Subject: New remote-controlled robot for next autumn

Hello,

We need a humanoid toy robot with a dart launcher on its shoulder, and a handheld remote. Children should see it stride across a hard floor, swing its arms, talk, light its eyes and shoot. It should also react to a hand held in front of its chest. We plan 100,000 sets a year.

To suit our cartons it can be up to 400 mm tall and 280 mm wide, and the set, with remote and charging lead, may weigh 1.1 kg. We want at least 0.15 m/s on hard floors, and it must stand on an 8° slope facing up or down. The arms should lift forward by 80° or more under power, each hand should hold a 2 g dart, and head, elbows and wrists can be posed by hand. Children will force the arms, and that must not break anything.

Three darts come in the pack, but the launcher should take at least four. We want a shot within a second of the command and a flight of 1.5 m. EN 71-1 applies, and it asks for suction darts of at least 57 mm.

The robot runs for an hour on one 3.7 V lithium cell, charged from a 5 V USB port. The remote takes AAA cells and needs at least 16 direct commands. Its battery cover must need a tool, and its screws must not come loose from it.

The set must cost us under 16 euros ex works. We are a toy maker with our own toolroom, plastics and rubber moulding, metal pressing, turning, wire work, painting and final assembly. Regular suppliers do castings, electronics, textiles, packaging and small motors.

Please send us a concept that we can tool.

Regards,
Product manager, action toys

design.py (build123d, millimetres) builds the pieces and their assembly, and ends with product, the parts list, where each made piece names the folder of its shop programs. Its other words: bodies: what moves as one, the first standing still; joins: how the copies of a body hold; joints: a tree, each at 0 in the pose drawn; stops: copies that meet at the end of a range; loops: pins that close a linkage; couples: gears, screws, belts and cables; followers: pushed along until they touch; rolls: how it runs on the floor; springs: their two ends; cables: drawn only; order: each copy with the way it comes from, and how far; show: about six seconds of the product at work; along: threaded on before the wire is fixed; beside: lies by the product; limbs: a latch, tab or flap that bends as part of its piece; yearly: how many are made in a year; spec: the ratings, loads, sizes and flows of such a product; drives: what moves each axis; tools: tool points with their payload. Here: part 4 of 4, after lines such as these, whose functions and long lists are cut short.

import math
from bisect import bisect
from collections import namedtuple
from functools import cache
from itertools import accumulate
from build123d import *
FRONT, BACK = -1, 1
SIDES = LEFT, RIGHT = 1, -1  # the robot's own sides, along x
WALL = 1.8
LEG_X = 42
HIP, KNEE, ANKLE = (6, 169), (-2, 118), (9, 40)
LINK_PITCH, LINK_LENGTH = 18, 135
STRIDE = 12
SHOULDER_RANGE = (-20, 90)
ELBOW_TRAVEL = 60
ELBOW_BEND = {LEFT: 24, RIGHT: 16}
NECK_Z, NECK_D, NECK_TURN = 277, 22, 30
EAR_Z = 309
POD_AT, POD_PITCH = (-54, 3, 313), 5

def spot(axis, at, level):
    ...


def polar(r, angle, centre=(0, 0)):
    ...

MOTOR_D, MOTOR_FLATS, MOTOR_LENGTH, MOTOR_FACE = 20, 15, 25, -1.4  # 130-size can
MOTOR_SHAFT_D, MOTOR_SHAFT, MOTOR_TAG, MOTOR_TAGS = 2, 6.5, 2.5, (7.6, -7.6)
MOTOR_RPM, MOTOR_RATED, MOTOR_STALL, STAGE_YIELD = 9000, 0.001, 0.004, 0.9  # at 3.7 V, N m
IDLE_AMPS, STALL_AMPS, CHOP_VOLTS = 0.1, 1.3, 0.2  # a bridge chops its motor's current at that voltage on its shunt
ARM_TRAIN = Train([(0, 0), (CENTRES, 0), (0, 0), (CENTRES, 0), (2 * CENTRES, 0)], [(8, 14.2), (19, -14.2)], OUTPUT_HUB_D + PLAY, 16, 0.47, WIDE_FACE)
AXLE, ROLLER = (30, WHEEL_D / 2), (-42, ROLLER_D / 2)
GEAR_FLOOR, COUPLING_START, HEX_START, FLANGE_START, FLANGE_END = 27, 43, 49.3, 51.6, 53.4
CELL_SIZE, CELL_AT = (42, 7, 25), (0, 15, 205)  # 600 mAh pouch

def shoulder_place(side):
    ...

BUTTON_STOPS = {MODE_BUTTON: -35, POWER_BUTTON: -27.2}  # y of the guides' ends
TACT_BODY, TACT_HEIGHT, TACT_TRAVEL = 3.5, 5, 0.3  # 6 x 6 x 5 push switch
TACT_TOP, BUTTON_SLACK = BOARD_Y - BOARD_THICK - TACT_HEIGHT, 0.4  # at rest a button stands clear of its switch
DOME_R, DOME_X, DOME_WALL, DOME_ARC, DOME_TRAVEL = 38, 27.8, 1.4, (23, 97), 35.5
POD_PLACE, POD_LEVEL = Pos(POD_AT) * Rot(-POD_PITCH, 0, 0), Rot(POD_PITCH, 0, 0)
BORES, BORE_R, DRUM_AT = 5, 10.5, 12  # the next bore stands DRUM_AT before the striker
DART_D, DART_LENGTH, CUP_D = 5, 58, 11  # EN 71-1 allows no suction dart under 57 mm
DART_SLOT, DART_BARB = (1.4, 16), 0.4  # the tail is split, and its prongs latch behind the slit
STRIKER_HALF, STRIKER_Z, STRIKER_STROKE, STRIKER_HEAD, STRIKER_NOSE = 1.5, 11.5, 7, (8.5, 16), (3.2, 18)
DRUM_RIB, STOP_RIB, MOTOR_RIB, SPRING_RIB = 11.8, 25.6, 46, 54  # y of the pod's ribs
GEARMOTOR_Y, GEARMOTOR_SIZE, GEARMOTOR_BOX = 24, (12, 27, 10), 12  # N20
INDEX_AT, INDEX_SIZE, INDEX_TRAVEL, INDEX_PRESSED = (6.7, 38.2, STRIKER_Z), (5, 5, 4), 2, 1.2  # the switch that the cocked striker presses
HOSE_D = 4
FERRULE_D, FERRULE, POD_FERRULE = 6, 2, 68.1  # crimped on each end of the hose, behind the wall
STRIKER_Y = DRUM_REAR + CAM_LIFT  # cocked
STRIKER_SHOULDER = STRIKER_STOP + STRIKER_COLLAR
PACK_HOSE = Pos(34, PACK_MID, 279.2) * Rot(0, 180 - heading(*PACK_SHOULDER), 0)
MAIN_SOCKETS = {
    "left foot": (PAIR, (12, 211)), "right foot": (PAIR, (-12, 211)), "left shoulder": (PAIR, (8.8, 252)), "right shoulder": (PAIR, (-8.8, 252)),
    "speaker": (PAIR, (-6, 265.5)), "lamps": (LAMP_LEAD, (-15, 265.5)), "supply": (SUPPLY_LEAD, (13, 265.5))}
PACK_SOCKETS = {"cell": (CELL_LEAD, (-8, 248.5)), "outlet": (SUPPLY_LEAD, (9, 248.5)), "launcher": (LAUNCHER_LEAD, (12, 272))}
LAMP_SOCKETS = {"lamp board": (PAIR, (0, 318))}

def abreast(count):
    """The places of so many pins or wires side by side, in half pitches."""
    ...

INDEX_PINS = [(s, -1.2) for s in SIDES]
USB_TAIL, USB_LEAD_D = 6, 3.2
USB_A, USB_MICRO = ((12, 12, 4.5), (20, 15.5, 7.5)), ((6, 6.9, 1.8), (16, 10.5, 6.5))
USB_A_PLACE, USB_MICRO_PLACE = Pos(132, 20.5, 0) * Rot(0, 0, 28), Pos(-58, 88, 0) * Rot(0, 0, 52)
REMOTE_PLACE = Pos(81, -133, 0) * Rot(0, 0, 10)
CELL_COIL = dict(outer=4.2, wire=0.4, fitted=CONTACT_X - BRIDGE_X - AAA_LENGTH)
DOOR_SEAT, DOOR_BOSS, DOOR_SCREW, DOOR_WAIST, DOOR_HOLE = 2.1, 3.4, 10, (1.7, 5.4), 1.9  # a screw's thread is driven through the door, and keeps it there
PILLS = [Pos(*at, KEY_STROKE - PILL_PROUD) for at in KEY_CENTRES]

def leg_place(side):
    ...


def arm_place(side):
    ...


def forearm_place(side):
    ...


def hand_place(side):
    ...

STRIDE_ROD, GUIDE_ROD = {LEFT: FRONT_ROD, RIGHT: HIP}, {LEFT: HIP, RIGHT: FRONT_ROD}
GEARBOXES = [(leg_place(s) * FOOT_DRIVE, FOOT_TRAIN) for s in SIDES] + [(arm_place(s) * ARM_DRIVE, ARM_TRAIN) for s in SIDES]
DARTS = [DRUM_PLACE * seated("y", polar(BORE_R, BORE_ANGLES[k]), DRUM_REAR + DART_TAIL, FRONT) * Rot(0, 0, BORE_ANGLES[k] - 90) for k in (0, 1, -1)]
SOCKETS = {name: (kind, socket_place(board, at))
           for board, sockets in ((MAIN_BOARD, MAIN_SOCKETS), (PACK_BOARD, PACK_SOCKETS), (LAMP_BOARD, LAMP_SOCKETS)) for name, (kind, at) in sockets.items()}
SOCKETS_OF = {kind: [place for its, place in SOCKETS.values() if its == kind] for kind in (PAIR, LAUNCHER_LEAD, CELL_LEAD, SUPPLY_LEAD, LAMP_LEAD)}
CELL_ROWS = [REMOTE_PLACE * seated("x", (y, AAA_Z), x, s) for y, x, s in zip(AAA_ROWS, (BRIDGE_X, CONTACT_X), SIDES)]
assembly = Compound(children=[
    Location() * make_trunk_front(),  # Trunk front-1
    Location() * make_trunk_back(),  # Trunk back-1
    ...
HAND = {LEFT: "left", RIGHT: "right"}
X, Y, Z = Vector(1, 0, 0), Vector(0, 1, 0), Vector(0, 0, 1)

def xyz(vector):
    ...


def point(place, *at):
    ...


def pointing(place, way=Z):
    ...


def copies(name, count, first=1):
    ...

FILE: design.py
def own(name, side, each=1):
    """The copies on one side; the left ones come first."""
    return copies(name, each, 1 + each * (side == RIGHT))


def one(name, side):
    return own(name, side)[0]


def handed(name, side):
    return f"{HAND[side].title()} {name}-1"


WHITE, BLUE, BLACK, GREY, DARK, SILVERED, NATURAL = "white plastic", "#1747c4 plastic", "#08080a plastic", "#4a4a4c plastic", "#38383a plastic", "#b4b6ba paint", "#efeadc plastic"
MADE = {
    ("ABS", WHITE): [
        "Trunk front", "Trunk back", "Head front", "Head back", "Left shoulder front", "Left shoulder back", "Right shoulder front", "Right shoulder back",
        "Left outer forearm", "Left inner forearm", "Right outer forearm", "Right inner forearm",
        "Left outer thigh", "Left inner thigh", "Right outer thigh", "Right inner thigh", "Shin left half", "Shin right half", "Foot left half", "Foot right half",
        "Remote bottom", "Remote top", "Battery door"],
    ("ABS", BLUE): [
        "Left waist trim", "Right waist trim", "Ear cap", "Left front cap", "Left rear cap", "Right front cap", "Right rear cap",
        "Left thigh armour", "Right thigh armour"],
    ("ABS", "#1420b0 plastic"): ["Knee guard left half", "Knee guard right half"],
    ("ABS", "#101f7a plastic"): ["Drum"],
    ("ABS", SILVERED): ["Chest plate", "Hand back", "Instep left half", "Instep right half"],
    ("ABS", BLACK): ["Mode button", "Power button", "Sensor sleeve"],
    ("PA6", BLACK): ["Foot gear case", "Foot gear lid", "Arm gear case", "Arm gear lid"],
    ("ABS", GREY): ["Backpack front", "Backpack back", "Pod inner half", "Pod outer half"],
    ("ABS", DARK): ["Upper arm half", "Fingers", "Left palm", "Right palm"],
    ("ABS", "#6d6f73 plastic"): ["Key panel"],
    ("PC", BLACK): ["Sensor window", "Receiver window", "Visor"],
    ("PC", "#0e3d22 plastic"): ["Dome"],
    ("acetal (POM)", NATURAL): ["Compound gear", "Foot compound gear", "Long compound gear", "Output gear", "Clutch plate", "Rocker", "Striker", "Drum clutch", "Wheel", "Roller"],
    ("acetal (POM)", BLUE): ["Stride link", "Guide link"],
    ("PA6", NATURAL): ["Pinion", "Axle gear"],
    ("PA6", BLUE): ["Coupling"],
    ("PA6-GF30", WHITE): ["Crosspiece half"],
    ("PP", "#f59a23 plastic"): ["Dart shaft"],
    ("TPE", "#ee3424 plastic"): ["Dart cup"],
    ("TPE", "black rubber"): ["Tyre"],
    ("silicone", "#232326 plastic"): ["Keypad"],
    ("cold-heading steel C10C", "nickel"): ["Drive axle", "Roller axle"],
    ("bolt steel 23MnB4", "nickel"): ["Hip rod"],
    ("spring steel", "steel"): ["Clutch spring", "Striker spring"],
    ("spring steel", "nickel"): ["Cell spring"],
    ("phosphor bronze", "nickel"): ["Cell terminal", "Bridge contact"],
    ("FR4", "green"): ["Main board", "Charging board", "Lamp board", "Key board"],
}
STANDARD = {
    "TAPPING 2.6x8": ["Trunk screw", "Head screw", "Backpack mounting screw", "Backpack screw", "Pod screw", "Shoulder screw",
                      "Forearm screw", "Hand screw", "Thigh screw", "Shin screw", "Foot screw", "Remote screw"],
    "TAPPING 2.3x8": ["Main board screw", "Lamp board screw", "Arm gearbox screw", "Crosspiece screw", "Key board screw"],
    "TAPPING 2.3x7": ["Charging board screw"], "TAPPING 2.3x10": ["Clutch screw"], "TAPPING 2.3x12": ["Foot gearbox screw"],
    "ISO2338 2x12": ["Foot gear pin"], "ISO2338 2x16": ["Arm gear pin"], "ISO2338 3x16": ["Link pin"], "CELL AAA": ["AAA cell"],
    "ORING 10.5x1": ["Wrist ring"], "ORING 10x1.5": ["Dome ring"], "ORING 20.5x1": ["Neck ring"],
}
UNITS = {  # name as sold: (piece, finish, grams)
    "brushed DC motor, size 130, 3.7 V 1.3 A stall, 9000 rpm, with knurled shaft and built-in 100 nF suppressor": [("Motor", "zinc steel", 16), ("Motor shaft", "steel", 0.8)],
    "N20 geared DC motor 1000:1, 3.7 V 0.5 A stall, 15 rpm, with built-in 100 nF suppressor": [("Launcher gearmotor", "zinc steel", 10), ("Gearmotor shaft", "steel", 0.8)],
    "tactile push switch 6 x 6 x 5, 12 V 50 mA, with return spring": [("Push switch", BLACK, 0.2), ("Switch plunger", BLACK, 0.05)],
    "JST PH socket B2B-PH-K, 2 A": [("Socket", NATURAL, 0.15)],
    "JST PH plug PHR-2, 2 A": [("Plug", NATURAL, 0.1)],
    "JST PH socket B3B-PH-K, 2 A": [("Launcher socket", NATURAL, 0.2)],
    "JST PH plug PHR-3, 2 A": [("Launcher plug", NATURAL, 0.15)],
    "JST XH socket B2B-XH-A, 3 A": [("Lamp socket", NATURAL, 0.25)],
    "JST XH plug XHP-2, 3 A": [("Lamp plug", NATURAL, 0.2)],
    "JST XH socket B3B-XH-A, 3 A": [("Cell socket", NATURAL, 0.35)],
    "JST XH plug XHP-3, 3 A": [("Cell plug", NATURAL, 0.3)],
    "JST XH socket B4B-XH-A, 3 A": [("Supply socket", NATURAL, 0.45)],
    "JST XH plug XHP-4, 3 A": [("Supply plug", NATURAL, 0.4)],
    "detector switch 5 x 5 x 4, 2 mm travel, 5 V 10 mA, with return spring": [("Index switch", BLACK, 0.15), ("Index plunger", NATURAL, 0.02)],
    "self-adhesive foam pad 20 x 14 x 3": [("Cell pad", "black rubber", 0.05)],
    "conductive carbon rubber pill 4 x 0.5, under 100 ohm": [("Carbon pill", "black rubber", 0.008)],
    "captive tapping screw 2.3 x 10, with a waisted shank": [("Door screw", "zinc steel", 0.4)],
    "lithium polymer cell 702540, 3.7 V 600 mAh, with protection circuit and thermistor": [("Lithium cell", BLUE, 14)],
    "loudspeaker 27 mm, 8 ohm 0.5 W": [("Speaker", "blackened steel", 5)],
    "crimp ferrule for 4 mm hose": [("Hose ferrule", "brass", 0.25)],
    "washer DIN 9021 M3": [("Clutch washer", "zinc steel", 0.35)],
    "USB-A plug of the charging lead, 5 V": [("USB-A grip", WHITE, 3), ("USB-A shell", "nickel", 2)],
    "micro-USB plug of the charging lead, 5 V": [("Micro-USB grip", WHITE, 1.5), ("Micro-USB shell", "nickel", 0.3)],
}
pieces = {name: {"folder": name.lower().replace(" ", "_"), "material": material, "finish": finish} for (material, finish), names in MADE.items() for name in names}
pieces |= {name: {"bought": sold} for sold, names in STANDARD.items() for name in names}
pieces |= {name: {"bought": sold, "finish": finish, "grams": grams} for sold, parts in UNITS.items() for name, finish, grams in parts}
pieces["Cell pad"]["material"], pieces["Carbon pill"]["material"] = "foam", "silicone"
pieces["Door screw"]["threads"] = [{"male": True, "d": 2.3, "pitch": -1, "from": [0, 0, -DOOR_WAIST[1]], "to": [0, 0, -DOOR_SCREW]}]

bodies, joins, joints, stops, loops, couples, drives = {"trunk": []}, [], [], [], [], [], []


def hinge(name, on, moves, at, axis=X, **more):
    joints.append({"name": name, "type": "hinge", "on": on, "moves": moves, "at": xyz(at), "axis": xyz(axis), **more})


def slide(name, on, moves, at, axis, **more):
    joints.append({"name": name, "type": "slide", "on": on, "moves": moves, "at": xyz(at), "axis": xyz(axis), **more})


def stop(joint, at, *between):
    stops.append({"joint": joint, "at": at, "between": list(between)})


def put(names, way=None, travel=None, *more):
    """One step; several moves (way, travel, way, travel ...) make a path, from the piece's place outward."""
    step = {"put": [names] if isinstance(names, str) else names}
    if more:
        moves = (way, travel, *more)
        return step | {"path": [xyz(Vector(w) * t) for w, t in zip(moves[::2], moves[1::2])]}
    return step | ({"from": xyz(way), "travel": travel} if way is not None else {})


def group(name, *steps):
    return {"group": name, "steps": list(steps)}


def gear_train(box, name, on, output_joint, output, case, pins):
    """The bodies, joints and couples of one gearbox, and its drive, with its speed at no load and its peak at the limited current; gives the steps that fill its case."""
    place, train = GEARBOXES[box]
    axis, last = pointing(place), f"Long compound gear-{box - 1}" if train is ARM_TRAIN else f"Foot compound gear-{box + 1}"
    gears = [last, *copies("Compound gear", train.stages - 2, 1 + sum(t.stages - 2 for _, t in GEARBOXES[:box])), f"Pinion-{box + 1}"]
    motor = [f"Motor-{box + 1}", f"Motor shaft-{box + 1}"]
    driver = (output_joint, output)
    for k, gear in enumerate(gears, 1):
        joint = f"{name} motor" if k == train.stages else f"{name} gear {k}"
        bodies[joint] = [gear, motor[1]] if k == train.stages else [gear]
        hinge(joint, on, joint, point(place, *train.axes[k], train.level(k)), axis)
        along = 1 if k > 1 else math.copysign(1, axis[0] * AXIS_SENSE[output_joint])
        couples.append({"follows": joint, "drive": driver[0], "ratio": -train.steps[k - 1] * along, "between": [gear, driver[1]]})
        driver = (joint, gear)
    joins.extend([[gears[-1], motor[1], "press"], *([pin_, case, "press"] for pin_ in pins)])
    gain = train.ratio * STAGE_YIELD**train.stages
    peak = MOTOR_STALL * (train.amps - IDLE_AMPS) / (STALL_AMPS - IDLE_AMPS)
    drives.append({"joint": output_joint, "by": motor, "rated": round(MOTOR_RATED * gain, 3),
                   "peak": round(peak * gain, 3), "speed": round(6 * MOTOR_RPM / train.ratio)})
    return [
        put(case), put(pins, axis, 22), group(f"{name} motor", put(motor), put(gears[-1], axis, 10)), put(f"@{name} motor", axis, 45),
        *(put(gear, axis, 16) for gear in reversed(gears[:-1]))]


AXIS_SENSE = {f"{HAND[s]} wheels": 1 for s in SIDES} | {f"{HAND[s]} shoulder": -1 for s in SIDES}
THIGH_SWING, KNEE_SWING = (-14.5, 16.2), (-6.2, 3.2)  # what the stride asks of the shells


def leg(side):
    """A foot cart on a parallelogram, with thigh and shin hinged round the links; gives the steps that build the foot."""
    hand, place, box = HAND[side], leg_place(side), SIDES.index(side)
    foot, wheels, rollers, link, guide, thigh, shin = (f"{hand} {name}" for name in ("foot", "wheels", "rollers", "stride link", "guide link", "thigh", "shin"))
    halves, insteps = ([one(f"{name} {h} half", side) for h in HAND.values()] for name in ("Foot", "Instep"))
    shins, guards = ([one(f"{name} {h} half", side) for h in HAND.values()] for name in ("Shin", "Knee guard"))
    case, lid, gear, pins = one("Foot gear case", side), one("Foot gear lid", side), one("Axle gear", side), own("Foot gear pin", side, 2)
    hubs, tyres, casters, link_pins = (own(name, side, 2) for name in ("Wheel", "Tyre", "Roller", "Link pin"))
    axles, links = [one("Drive axle", side), one("Roller axle", side)], [one("Stride link", side), one("Guide link", side)]
    bodies[foot] = [*halves, *insteps, case, lid, *pins, *link_pins, f"Motor-{box + 1}", *own("Foot screw", side, 2), *own("Foot gearbox screw", side, 2)]
    bodies[wheels], bodies[rollers] = [axles[0], gear, *hubs, *tyres], [axles[1], *casters]
    bodies[link], bodies[guide] = [links[0], one("Hip rod", side), one("Rocker", side)], [links[1]]
    bodies[thigh] = [handed("outer thigh", side), handed("inner thigh", side), handed("thigh armour", side), *own("Thigh screw", side, 2)]
    bodies[shin] = [*shins, *guards, *own("Shin screw", side, 3)]
    joins.extend([*([a, b, "glue"] for a, b in (*zip(insteps, halves), *zip(guards, shins))), [handed("thigh armour", side), handed("outer thigh", side), "glue"]])
    joins.extend([a, b, "press"] for a, b in (*zip(tyres, hubs), *((n, axles[0]) for n in (gear, *hubs)), *((n, axles[1]) for n in casters), *((n, halves[0]) for n in link_pins),
                                              *((n, one("Hip rod", side)) for n in (links[0], one("Rocker", side)))))
    below = lambda rod: point(place, 0, rod[0], rod[1] - LINK_LENGTH)
    # The hips have no motor and no brake: the feet's drives move them, and at rest the friction of those gears holds them
    hinge(f"{hand} hip", "trunk", link, point(place, 0, *STRIDE_ROD[side]), range=[-STRIDE, STRIDE], holds_by="load")
    hinge(f"{hand} ankle", link, foot, below(STRIDE_ROD[side]), range=[-STRIDE, STRIDE])
    hinge(f"{hand} guide", "trunk", guide, point(place, 0, *GUIDE_ROD[side]), range=[-STRIDE, STRIDE])
    hinge(f"{hand} thigh", "trunk", thigh, point(place, 0, *HIP), range=list(THIGH_SWING))
    hinge(f"{hand} knee", thigh, shin, point(place, 0, *KNEE), range=list(KNEE_SWING))
    hinge(wheels, foot, wheels, point(place, 0, *AXLE))
    hinge(rollers, foot, rollers, point(place, 0, *ROLLER))
    loops.extend([{"between": [guide, foot], "at": below(GUIDE_ROD[side]), "axis": xyz(X)}, {"between": [shin, foot], "at": point(place, 0, *ANKLE), "axis": xyz(X)}])
    for at in (-STRIDE, STRIDE):
        stop(f"{hand} hip", at, *links)
    filling = gear_train(box, f"{hand} foot", foot, wheels, gear, case, pins)
    return group(
        foot, put(halves[0]),
        group(
            f"{hand} foot drive", *filling, group(f"{hand} axle", put(axles[0]), put(gear, -X, 20)), put(f"@{hand} axle", -X, 45), put(lid, -X, 26),
            *(step for k, s in enumerate(SIDES) for step in (group(f"{hand} wheel {k + 1}", put(hubs[k]), put(tyres[k], X * s, 10)), put(f"@{hand} wheel {k + 1}", X * s, 18)))),
        put(f"@{hand} foot drive", -X, 45), put(own("Foot gearbox screw", side, 2), -X, 30),
        group(rollers, put(axles[1]), put(casters[0], X, 18), put(casters[1], -X, 18)), put(f"@{rollers}", -X, 35),
        put(link_pins, -X, 40), put(links, -X, 30), put(halves[1], -X, 45), put(insteps[0], X, 40), put(insteps[1], -X, 40), put(own("Foot screw", side, 2), -X, 45))


def leg_covers(side):
    """Closes the thigh, then the shin round knee and ankle."""
    away = lambda name, s, travel, way: put(one(f"{name} {HAND[s]} half", side), X * s, *((45,) if s == side else (travel, Y * way, 130)))
    return [
        put(handed("outer thigh", side), X * side, 45), put(handed("thigh armour", side), X * side, 30), put(own("Thigh screw", side, 2), X * side, 40),
        *(away("Shin", s, 24, BACK) for s in SIDES), put(own("Shin screw", side, 3), -X, 34), *(away("Knee guard", s, 12, FRONT) for s in SIDES)]


def arm(side):
    """Gearbox, slip clutch, shoulder, and an elbow and a wrist that are posed by hand; gives the steps that build it."""
    hand, box = HAND[side], 2 + SIDES.index(side)
    shoulder, elbow, wrist, upper, fore, palm = (f"{hand} {name}" for name in ("shoulder", "elbow", "wrist", "upper arm", "forearm", "hand"))
    out, across = (Vector(pointing(place, X)) * side for place in (shoulder_place(side), forearm_place(side)))
    back = Vector(pointing(hand_place(side), X))
    shells, caps = [handed(f"shoulder {name}", side) for name in ("front", "back")], [handed(f"{name} cap", side) for name in ("front", "rear")]
    clutch = [one(name, side) for name in ("Output gear", "Coupling", "Clutch plate", "Clutch spring", "Clutch washer", "Clutch screw")]
    bones, outer, inner = own("Upper arm half", side, 2), handed("outer forearm", side), handed("inner forearm", side)
    # Forced by hand, the clutch slips, and output gear, plate, spring, washer and screw turn without the arm
    bodies[upper] = [*shells, *caps, *clutch, *bones, *own("Shoulder screw", side, 2)]
    bodies[fore] = [outer, inner, *own("Forearm screw", side, 2)]
    grip, ring = [one("Hand back", side), one("Fingers", side), handed("palm", side), one("Hand screw", side)], one("Wrist ring", side)
    bodies[palm] = [*grip, ring]
    joins.extend([*([a, b, "glue"] for a, b in zip(caps, shells)), [*bones, "glue"], [one("Fingers", side), one("Hand back", side), "glue"]])
    hinge(shoulder, "trunk", upper, point(arm_place(side), FLANGE_END, 0, 0), out * -side, range=list(SHOULDER_RANGE))
    bent = ELBOW_BEND[side]
    hinge(elbow, upper, fore, forearm_place(side).position, across * -side, range=[-bent, ELBOW_TRAVEL - bent], holds_by=[inner, bones[1]])
    hinge(wrist, fore, palm, hand_place(side).position, pointing(hand_place(side)), holds_by=[ring, outer])
    for at in (-bent, ELBOW_TRAVEL - bent):
        stop(elbow, at, bones[0], outer)
    for at, half in zip(SHOULDER_RANGE, ("Trunk front-1", "Trunk back-1")):  # the controller finds the arm's zero where, run slowly to a stop, its current rises
        stop(shoulder, at, clutch[1], half)
    filling = gear_train(box, shoulder, "trunk", shoulder, clutch[0], one("Arm gear case", side), own("Arm gear pin", side, 2))
    return group(
        f"{hand} arm", put(shells[0]),
        group(
            f"{shoulder} drive", *filling, put(clutch[0], out, 10), put(one("Arm gear lid", side), out, 45), put(own("Arm gearbox screw", side, 2), out, 45),
            *(put(name, out, 30) for name in clutch[1:4]), group(f"{hand} clutch screw", put(clutch[5]), put(clutch[4], -out, 14)), put(f"@{hand} clutch screw", out, 30)),
        put(f"@{shoulder} drive", Y, 45),
        group(
            fore, put(outer), group(upper, put(bones[0]), put(bones[1], -across, 12)), put(f"@{upper}", -across, 30),
            group(palm, *(put(name, *((-back, 35) if k else ())) for k, name in enumerate(grip)), put(ring, pointing(hand_place(side)), 8)), put(f"@{palm}", -across, 45),
            put(inner, -across, 45), put(own("Forearm screw", side, 2), -across, 45)),
        put(f"@{fore}", Y, 70), put(shells[1], Y, 45), put(caps[0], -Y, 35), put(caps[1], Y, 35), put(own("Shoulder screw", side, 2), Y, 35))


feet, arms_built = [leg(s) for s in SIDES], [arm(s) for s in SIDES]
couples.append({"follows": "right hip", "drive": "left hip", "ratio": -1, "between": ["Rocker-2", "Rocker-1"]})

# Head
SOCKET_COPIES = {name: (f"{kind.socket}-{k}", f"{kind.plug}-{k}") for name, (kind, place) in SOCKETS.items() for k in [SOCKETS_OF[kind].index(place) + 1]}
main_sockets, pack_sockets, (lamp_socket,) = ([SOCKET_COPIES[name] for name in sockets] for sockets in (MAIN_SOCKETS, PACK_SOCKETS, LAMP_SOCKETS))
bodies["head"] = ["Head front-1", "Head back-1", "Visor-1", "Lamp board-1", "Speaker-1", *lamp_socket, *copies("Head screw", 3),
                  *copies("Lamp board screw", 2), *copies("Ear cap", 2), *copies("Dome ring", 2), "Neck ring-1"]
bodies["dome"] = ["Dome-1"]
hinge("neck", "trunk", "head", (0, 0, NECK_Z), Z, range=[-NECK_TURN, NECK_TURN], holds_by=["Neck ring-1", "Trunk front-1"])
hinge("dome", "head", "dome", (0, 0, EAR_Z), range=[0, DOME_TRAVEL], holds_by=["Dome ring-1", "Dome-1"])
for at in (-NECK_TURN, NECK_TURN):
    stop("neck", at, "Head back-1", "Trunk back-1")
stop("dome", 0, "Dome-1", "Head back-1")
stop("dome", DOME_TRAVEL, "Dome-1", "Head front-1")
joins += [["Visor-1", "Head front-1", "glue"], ["Speaker-1", "Head back-1", "glue"], *([cap, "Head front-1", "glue"] for cap in copies("Ear cap", 2))]

# Chest
followers = []
for k, (name, at) in enumerate(zip(("mode", "power"), BUTTON_STOPS), 1):
    button, plunger, switch = f"{name.title()} button-1", f"Switch plunger-{k}", f"Push switch-{k}"
    bodies[f"{name} button"], bodies[f"{name} switch"] = [button], [plunger]
    slide(f"{name} button", "trunk", f"{name} button", spot("y", at, BUTTON_STOPS[at]), Y, range=[0, BUTTON_SLACK + TACT_TRAVEL])
    slide(f"{name} switch", "trunk", f"{name} switch", spot("y", at, TACT_TOP), Y, range=[0, TACT_TRAVEL])
    followers.append({"joint": f"{name} switch", "between": [plunger, button], "toward": -1})
    stop(f"{name} button", 0, button, "Trunk front-1")
    stop(f"{name} switch", TACT_TRAVEL, plunger, switch)
    joins.append([switch, "Main board-1", "solder"])
WINDOWS = [*copies("Sensor window", 2), "Receiver window-1"]
joins += [[name, "Trunk front-1", "glue"] for name in ("Chest plate-1", "Left waist trim-1", "Right waist trim-1", *WINDOWS)]
for board, sockets in (("Main board-1", main_sockets), ("Charging board-1", pack_sockets), ("Lamp board-1", [lamp_socket])):
    joins += [j for socket, plug in sockets for j in ([socket, board, "solder"], [plug, socket, "press"])]
joins += [["Lithium cell-1", name, "glue"] for name in ("Trunk back-1", "Cell pad-1")]  # by adhesive tape, from which it peels

# Launcher: the drum's cam cocks the striker, and lets it fall behind each bore. The motor runs until the striker has left the index switch and pressed it again.
AIM = Vector(pointing(POD_PLACE, -Y))
DART_FLIGHT = 150
PRONG_FLEX, limbs = 2.2, []
# Held or turned by hand, the drum slips on its clutch
bodies["drum"], bodies["striker"], bodies["index"] = ["Drum-1", "Drum clutch-1", "Gearmotor shaft-1"], ["Striker-1"], ["Index plunger-1"]
hinge("launcher", "trunk", "drum", POD_AT, -AIM)
slide("striker", "trunk", "striker", point(POD_PLACE, 0, STRIKER_Y, STRIKER_Z), AIM, range=[0, STRIKER_STROKE])
slide("index", "trunk", "index", point(POD_PLACE, *INDEX_AT), AIM, range=[INDEX_PRESSED - INDEX_TRAVEL, INDEX_PRESSED])
followers += [{"joint": "striker", "between": ["Striker-1", "Drum-1"], "toward": 1}, {"joint": "index", "between": ["Index plunger-1", "Striker-1"], "toward": 1}]
stop("striker", STRIKER_STROKE, "Striker-1", "Pod inner half-1")
for at in (INDEX_PRESSED - INDEX_TRAVEL, INDEX_PRESSED):
    stop("index", at, "Index plunger-1", "Index switch-1")
joins += [["Drum clutch-1", "Gearmotor shaft-1", "press"], ["Index switch-1", "Pod inner half-1", "glue"]]
drives.append({"joint": "launcher", "by": ["Launcher gearmotor-1", "Gearmotor shaft-1"], "rated": 0.12, "peak": 0.19, "speed": 90})
for k, place in enumerate(DARTS, 1):
    bodies[f"dart {k}"] = [f"Dart shaft-{k}", f"Dart cup-{k}"]
    slide(f"dart {k}", "drum", f"dart {k}", place.position, AIM, range=[0, DART_FLIGHT], comes_out=True, holds_by=[f"Dart shaft-{k}", "Drum-1"])
    followers.append({"joint": f"dart {k}", "between": [f"Dart shaft-{k}", "Striker-1"], "pushed": True})
    stop(f"dart {k}", 0, f"dart {k} left prong", "Drum-1")
    for s in SIDES:
        prong, (slot, deep) = f"dart {k} {HAND[s]} prong", DART_SLOT
        box = [[-DART_D, min(0, s * DART_D), -1], [DART_D, max(0, s * DART_D), deep]]
        limbs.append({"name": prong, "of": f"Dart shaft-{k}", "box": box, "at": point(place, 0, s * (slot + DART_D) / 4, deep), "axis": pointing(place, X * -s), "range": [0, PRONG_FLEX]})
        followers.append({"joint": prong, "between": [f"Dart shaft-{k}", "Drum-1"], "toward": -1})
    joins.append([f"Dart cup-{k}", f"Dart shaft-{k}", "overmould"])

# Remote control and charging lead
USB_COPIES = [[f"{name} grip-1", f"{name} shell-1"] for name in ("USB-A", "Micro-USB")]
SPRUNG_CONTACTS = list(zip(("Bridge contact-1", "Cell terminal-2"), copies("Cell spring", 2)))
joins += [["Key panel-1", "Remote top-1", "glue"], *([*both_, "solder"] for both_ in SPRUNG_CONTACTS)]
joins += [[name, "Key board-1", "solder"] for name in (*copies("Cell terminal", 2), "Bridge contact-1")]
joins += [["Keypad-1", name, "overmould"] for name in copies("Carbon pill", len(PILLS))]


def fitted_board(name, board, sockets, way, *more):
    return group(name, put(board), *more, put([socket for socket, _ in sockets], way, 12))


def plugged(sockets, way, travel):
    """Every lead comes with its plug, and is laid into open halves."""
    return put([plug for _, plug in sockets], way, travel)


order = [
    put("Trunk front-1"), put(["Chest plate-1", "Left waist trim-1", "Right waist trim-1"], -Y, 30), put([*WINDOWS, "Mode button-1", "Power button-1"], Y, 50),
    put(copies("Sensor sleeve", 3), Y, 50),
    fitted_board("main board", "Main board-1", main_sockets, Y, *(put([f"Push switch-{k}", f"Switch plunger-{k}"], -Y, 10) for k in (1, 2))),
    put("@main board", Y, 40), put(copies("Main board screw", 3), Y, 40),
    group(
        "legs", put("Crosspiece half-1"), put("Rocker-1", -X, 25), put("Rocker-2", -X, 25), put("Crosspiece half-2", -X, 25),
        put("Crosspiece screw-1", X, 45), put("Crosspiece screw-2", -X, 45),
        *(step for s, foot in zip(SIDES, feet) for step in (put(handed("inner thigh", s), X * s, 45), foot, put(f"@{HAND[s]} foot", X * s, 70))),
        *(put(one("Hip rod", s), X * -s, 100) for s in SIDES), *leg_covers(LEFT), *leg_covers(RIGHT)),
    put("@legs", Y, 120),
    *(step for s, built in zip(SIDES, arms_built) for step in (built, put(f"@{HAND[s]} arm", Y, 130))),
    group(
        "head", put("Head front-1"), put("Visor-1", Y, 45), fitted_board("lamp board", "Lamp board-1", [lamp_socket], Y),
        put("@lamp board", Y, 30), put(copies("Lamp board screw", 2), Y, 35), plugged([lamp_socket], Y, 35),
        group("head back", put("Head back-1"), put("Speaker-1", -Y, 30)), put("@head back", Y, 25), put(copies("Head screw", 3), Y, 40),
        put("Dome-1", Vector(0, *polar(1, 180 - sum(DOME_ARC) / 2)), 50), put("Neck ring-1", -Z, 10),
        *(step for s in SIDES for step in (group(f"{HAND[s]} ear", put(one("Ear cap", s)), put(one("Dome ring", s), X * -s, 10)), put(f"@{HAND[s]} ear", X * s, 12)))),
    put("@head", Y, 90), plugged(main_sockets, Y, 60),
    group("trunk back", put("Trunk back-1"), put("Lithium cell-1", -Y, 30), put("Cell pad-1", -Y, 30)), put("@trunk back", Y, 60), put(copies("Trunk screw", 6), Y, 50),
    put("Backpack front-1", Y, 30), put(copies("Backpack mounting screw", 4), Y, 30),
    group(
        "launcher", put("Pod inner half-1"), put(["Index switch-1", "Index plunger-1"], -X, 20), put("Hose ferrule-1", -X, 20),
        group("drum", put(["Launcher gearmotor-1", "Gearmotor shaft-1"]), put("Drum clutch-1", AIM, 15), put("Drum-1", AIM, 30)), put("@drum", -X, 30),
        group("striker", put("Striker-1"), put("Striker spring-1", -AIM, 5.8, -X, 12)), put("@striker", -X, 30), put("Pod outer half-1", -X, 30), put(copies("Pod screw", 2), -X, 30)),
    put("@launcher", Y, 90), put("Hose ferrule-2", Y, 20),
    group("backpack lid", put("Backpack back-1"), fitted_board("charging board", "Charging board-1", pack_sockets, -Y),
          put("@charging board", -Y, 20), put(copies("Charging board screw", 2), -Y, 20), plugged(pack_sockets, -Y, 20)),
    put("@backpack lid", Y, 35), put(copies("Backpack screw", 4), Y, 25),
    *(step for k in (1, 2, 3) for step in (group(f"dart {k}", put(f"Dart shaft-{k}"), put(f"Dart cup-{k}", AIM, 10)), put(f"@dart {k}", AIM, 35))),
    group(
        "remote", put("Remote bottom-1"), put("Key board-1", Z, 15), put(copies("Key board screw", 4), Z, 15),
        *(step for s, (plate, spring) in zip(SIDES, SPRUNG_CONTACTS) for step in (
            group(f"{HAND[s]} contact", put(plate), put(spring, pointing(REMOTE_PLACE, X * s), 5)), put(f"@{HAND[s]} contact", -Z, 20))),
        put("Cell terminal-1", -Z, 20), group("keypad", put("Keypad-1"), put(copies("Carbon pill", len(PILLS)), -Z, 5)), put("@keypad", Z, 15),
        put("Remote top-1", Z, 20), put("Key panel-1", Z, 10), put(copies("Remote screw", 4), -Z, 20), put(copies("AAA cell", 2), -Z, 20),
        put("Battery door-1", -Z, 10), put(copies("Door screw", 2), -Z, 15)),
    put("@remote", Z, 30), *(put(plug, Z, 20) for plug in USB_COPIES),
]

WIRE_D, SUPPLY_WIRE_D, FINE_WIRE_D = 1, 1.3, 0.8  # stranded: 26 AWG for 2 A, 22 AWG for 5 A, 28 AWG for 1 A


def cable(d, finish, way):
    """way lists (body, point), or (body, point, direction) where the cable must run so."""
    spots = [Vector(p[1]) for p in way]
    chord = lambda k: (spots[k + 1] - spots[k]).normalized() if 0 <= k < len(spots) - 1 else Vector()
    return {"d": d, "finish": finish, "through": [[p[0], xyz(spots[k]), xyz((Vector(p[2]) if len(p) > 2 else chord(k - 1) + chord(k)).normalized())] for k, p in enumerate(way)]}


def leads(start, way, ends, d=WIRE_D):
    """A red, a black and any further wires from a plug to their ends; on the way (body, point, the line they lie side by side on)."""
    wire = lambda s, end: [start(s), *((body, Vector(at) + Vector(beside_) * s * (d + 0.05) / 2) for body, at, beside_ in way), *end]
    return [cable(d, f"{colour} plastic", wire(s, end)) for s, colour, end in zip(abreast(len(ends)), ("red", "black", "yellow", "white"), ends)]


def at_plug(name, body="trunk", way=1):
    kind, place = SOCKETS[name]
    across = math.copysign(kind.pitch / 2, pointing(place, X)[0])
    return lambda s: (body, point(place, s * across, 0.5, kind.mated), Vector(pointing(place)) * way)


def into_plug(name, body="trunk"):
    return [[at_plug(name, body, -1)(s)] for s in abreast(SOCKETS[name][0].ways)]

def motor_tag(box, y):
    place, train = GEARBOXES[box]
    return point(place, train.motor[0], train.motor[1] + y, MOTOR_FACE - MOTOR_LENGTH - MOTOR_TAG + 0.2)


def foot_leads(side):
    """Past the crosspiece's cup and out by its notch, down between the links, and round the motor's cup."""
    foot, thigh, shin, x = (*(f"{HAND[side]} {name}" for name in ("foot", "thigh", "shin")), side * LEG_X)
    twist = lambda a: (math.cos(math.radians(a)), side * math.sin(math.radians(a)), 0)
    way = [("trunk", (side * u, y, z), twist(a)) for u, y, z, a in ((12, -4.5, 205, 0), (12, -3, 192, 60), (12.6, -3, 180, 90), (12.7, -3, 173, 90), (15.2, -3, 168.6, 90), (21, -3, 167.6, 90))]
    way += [(thigh, (side * u, y, z), twist(90)) for u, y, z in ((30, -6, 165), (35, -10, 151), (35, -11, 135))]
    way += [(shin, (side * u, y, z), twist(90)) for u, y, z in ((35, -7, 108), (34, -11, 80), (38, -4, 60))]
    way += [(foot, (x + u, y, z), twist(90)) for u, y, z in ((0, -3, 48), (3, -3, 39), (9, 0, 31))]
    way += [(foot, (x + 15, 6.5, 24), (0, side * 0.7, side * 0.7)), (foot, (x + 22, 7, 18), Z * side)]
    tags = [[(foot, (x + 26.2, 1.5, 16.4 + y * 0.6)), (foot, motor_tag(SIDES.index(side), y))] for y in MOTOR_TAGS[::side]]
    return leads(at_plug(f"{HAND[side]} foot"), way, tags)


def shoulder_leads(side):
    """Down between the two motors."""
    tags = sorted((motor_tag(2 + SIDES.index(side), y) for y in MOTOR_TAGS), key=lambda p: side * -p[1])
    ends = [[("trunk", (side * 3.5, y * 0.45 - 1.5, 249.5)), ("trunk", (side * 0.6, y * 0.8 + 1, 242)), ("trunk", (x, y, z), (side * 0.3, 0, -1))] for x, y, z in tags]
    return leads(at_plug(f"{HAND[side]} shoulder"), [], ends)


HOSE_OUT = pointing(PACK_HOSE)
HOSE = [
    (point(PACK_HOSE, 0, 0, -WALL - FERRULE - 0.5), HOSE_OUT), (point(PACK_HOSE, 0, 0, 6), HOSE_OUT),
    ((43, 51, 298),), ((31, 68, 310),), ((15, 86, 316),), ((-4, 97, 321),), ((-24, 100, 321),), ((-47, 94, 311),),
    (point(POD_PLACE, 0, POD_FERRULE + 6, 0), AIM), (point(POD_PLACE, 0, POD_FERRULE - FERRULE - 0.5, 0), AIM)]
HOSE_ACROSS = [-Y, -Y, (-0.3, -0.8, 0.5), (-0.3, -0.5, 0.8), (0, -0.3, 1), (0.3, -0.2, 1), (0.4, 0, 1), (0.2, -0.2, 1), Z, Z]
on_trunk = lambda *spots, beside_=X: [("trunk", at, beside_) for at in spots]
in_pod = lambda *spots: [("trunk", point(POD_PLACE, *at)) for at in spots]
gearmotor_tag = lambda s: (s * 4, GEARMOTOR_Y + GEARMOTOR_SIZE[1] + 1.4, 2)
index_pins = [(INDEX_AT[0] + x, INDEX_AT[1] + INDEX_SIZE[1] + 1.7, INDEX_AT[2] + z) for x, z in INDEX_PINS]
# Rails: the lithium cell (3.7 V, 600 mAh, 3 A peak) and its thermistor plug into the charging board; that takes 5 V 0.3 A from the micro-USB socket,
# and passes the cell through a resettable fuse and the main switch to the launcher's MOSFET (0.5 A) and to the main board. The switch cuts every drive.
# On the main board: one DRV8833 (1.5 A a channel from 2.7 V) for the two foot motors, which it limits to 0.61 A each, and one for the two shoulder motors, 0.43 A each;
# a MOSFET for the visor's lamps (20 mA), an amplifier for the speaker (0.3 A), and a 3.3 V rail (50 mA) for controller, buttons, infrared emitters and receiver.
# With every motor stalled that is 2.95 A, on plugs of 3 A; an hour of play allows 0.6 A on average. The controller reads the bridges' shunts, and shuts a stalled motor off.
# Each of the five motors comes with a ceramic capacitor across its brushes, in its end cap
# Each motor, the speaker and the lamp board has its own pair of wires and its own plug. The supply lead also carries the launcher's command and its index.
# The hose takes three wires: plus to the gearmotor and on to the index switch, the gearmotor's return, and the index, which tells the cell's voltage too.
cables = [
    *(wire for s in SIDES for wire in (*foot_leads(s), *shoulder_leads(s))),
    *leads(at_plug("speaker"), [*on_trunk((-3, -5, 267), (2.5, -1, 274)), ("head", (3, 1, 286), X), ("head", (2, 6, 297), X)], [[("head", (s * 2, 14.1, 300), Y)] for s in SIDES]),
    *leads(at_plug("lamps"), [*on_trunk((-11, -3, 267), (-4, 0, 273)), ("head", (-3, 0, 290), X), ("head", (-1, -0.5, 311), X)], into_plug("lamp board", "head")),
    *leads(at_plug("supply"), on_trunk((11, 2, 265), (4, 16, 263), (2.6, 26, 262), (3.4, 33, 259), (6.5, 35.8, 252.5)), into_plug("outlet"), SUPPLY_WIRE_D),
    *leads(lambda s: ("trunk", Vector(CELL_AT) + (s * 1.2, 0, CELL_SIZE[2] / 2), Z),
           on_trunk((-2, 18, 236), (-3, 21, 253), (-3, 27.5, 259.5), (-3.8, 33.5, 257.5), (-6, 35.8, 252)), into_plug("cell"), SUPPLY_WIRE_D),
    *leads(
        at_plug("launcher"), [("trunk", (15, 38, 271), (0.5, -0.5, -0.7)), ("trunk", (22, 42, 269), (0.5, -0.8, 0)), *(("trunk", p[0], Vector(way).normalized()) for p, way in zip(HOSE, HOSE_ACROSS))],
        [in_pod((2.5, 60, 2.4), gearmotor_tag(1)), in_pod((-2, 59, 1.8), gearmotor_tag(-1)), in_pod((3.5, 61.5, 0.4), (7.5, 55, 3), (7.9, 49.5, 8.6), index_pins[0])], FINE_WIRE_D),
    cable(FINE_WIRE_D, "red plastic", in_pod(gearmotor_tag(1), (4.6, 52.2, 5.8), (5.3, 49.5, 9), index_pins[1])),
    cable(HOSE_D, "black rubber", [("trunk", *p) for p in HOSE]),
    cable(USB_LEAD_D, WHITE, [
        ("trunk", point(USB_A_PLACE, USB_A[1][0] + USB_TAIL, 0, USB_A[1][2] / 2), pointing(USB_A_PLACE, X)),
        *(("trunk", (x, y, USB_LEAD_D / 2 + 0.1)) for x, y in ((188, 54), (208, 98), (174, 142), (137, 155), (93, 174), (40, 187), (-4, 162), (-29, 126))),
        ("trunk", point(USB_MICRO_PLACE, USB_MICRO[1][0] + USB_TAIL, 0, USB_MICRO[1][2] / 2), pointing(USB_MICRO_PLACE, -X))]),
]

product = {
    "name": "Remote-controlled humanoid toy robot with a dart launcher",
    "yearly": 100000,
    "pieces": pieces, "bodies": bodies, "joins": joins, "joints": joints, "stops": stops, "loops": loops, "couples": couples, "followers": followers, "limbs": limbs, "drives": drives,
    "springs": [{"copy": "Striker spring-1", "from": ["trunk", point(POD_PLACE, 0, SPRING_RIB, STRIKER_Z)],
                 "to": ["striker", point(POD_PLACE, 0, STRIKER_Y + STRIKER_SHOULDER, STRIKER_Z)]},
                *({"copy": name, "from": ["trunk", point(place, 0, 0, 0)], "to": ["trunk", point(place, 0, 0, CELL_COIL["fitted"])]}
                  for name, place in zip(copies("Cell spring", 2), CELL_ROWS))],
    "rolls": {"along": xyz(-Y), "wheels": [[f"{HAND[s]} {joint}", own(name, s, 2)[0]] for joint, name in (("wheels", "Tyre"), ("rollers", "Roller")) for s in SIDES]},
    "tools": [{"on": one("Fingers", s), "at": point(hand_place(s), 0, 0, -32), "payload_kg": 0.002} for s in SIDES],  # a dart
    "cables": cables, "order": order,
    "beside": ["Remote bottom-1", *(plug[0] for plug in USB_COPIES)],
    "show": [
        {"light": True, "seconds": 0.4},
        {"move": {"roll": 50, "left hip": -10, "left shoulder": -15, "right shoulder": 25}, "seconds": 0.9},
        {"move": {"roll": 110, "left hip": 10, "left shoulder": 25, "right shoulder": -15}, "seconds": 1},
        {"move": {"roll": 160, "left hip": 0, "left shoulder": 85, "right shoulder": 60, "left elbow": 30, "right elbow": 30, "neck": -20}, "seconds": 1.2},
        {"move": {"dome": 34, "launcher": DRUM_AT - 0.5}, "seconds": 0.7},
        {"move": {"launcher": DRUM_AT + 6, "dart 1": DART_FLIGHT}, "seconds": 0.3, "steady": True},
        {"move": {"launcher": DRUM_AT - 0.5 + 360 / BORES}, "seconds": 0.6, "steady": True},
        {"move": {"launcher": DRUM_AT + 6 + 360 / BORES, "dart 2": DART_FLIGHT}, "seconds": 0.3, "steady": True},
        {"move": {"left shoulder": 0, "right shoulder": 0, "left elbow": 0, "right elbow": 0, "neck": 0}, "seconds": 1},
    ],
    "spec": {"grams": 920, "volts": 3.7, "run_hours": 1},
}
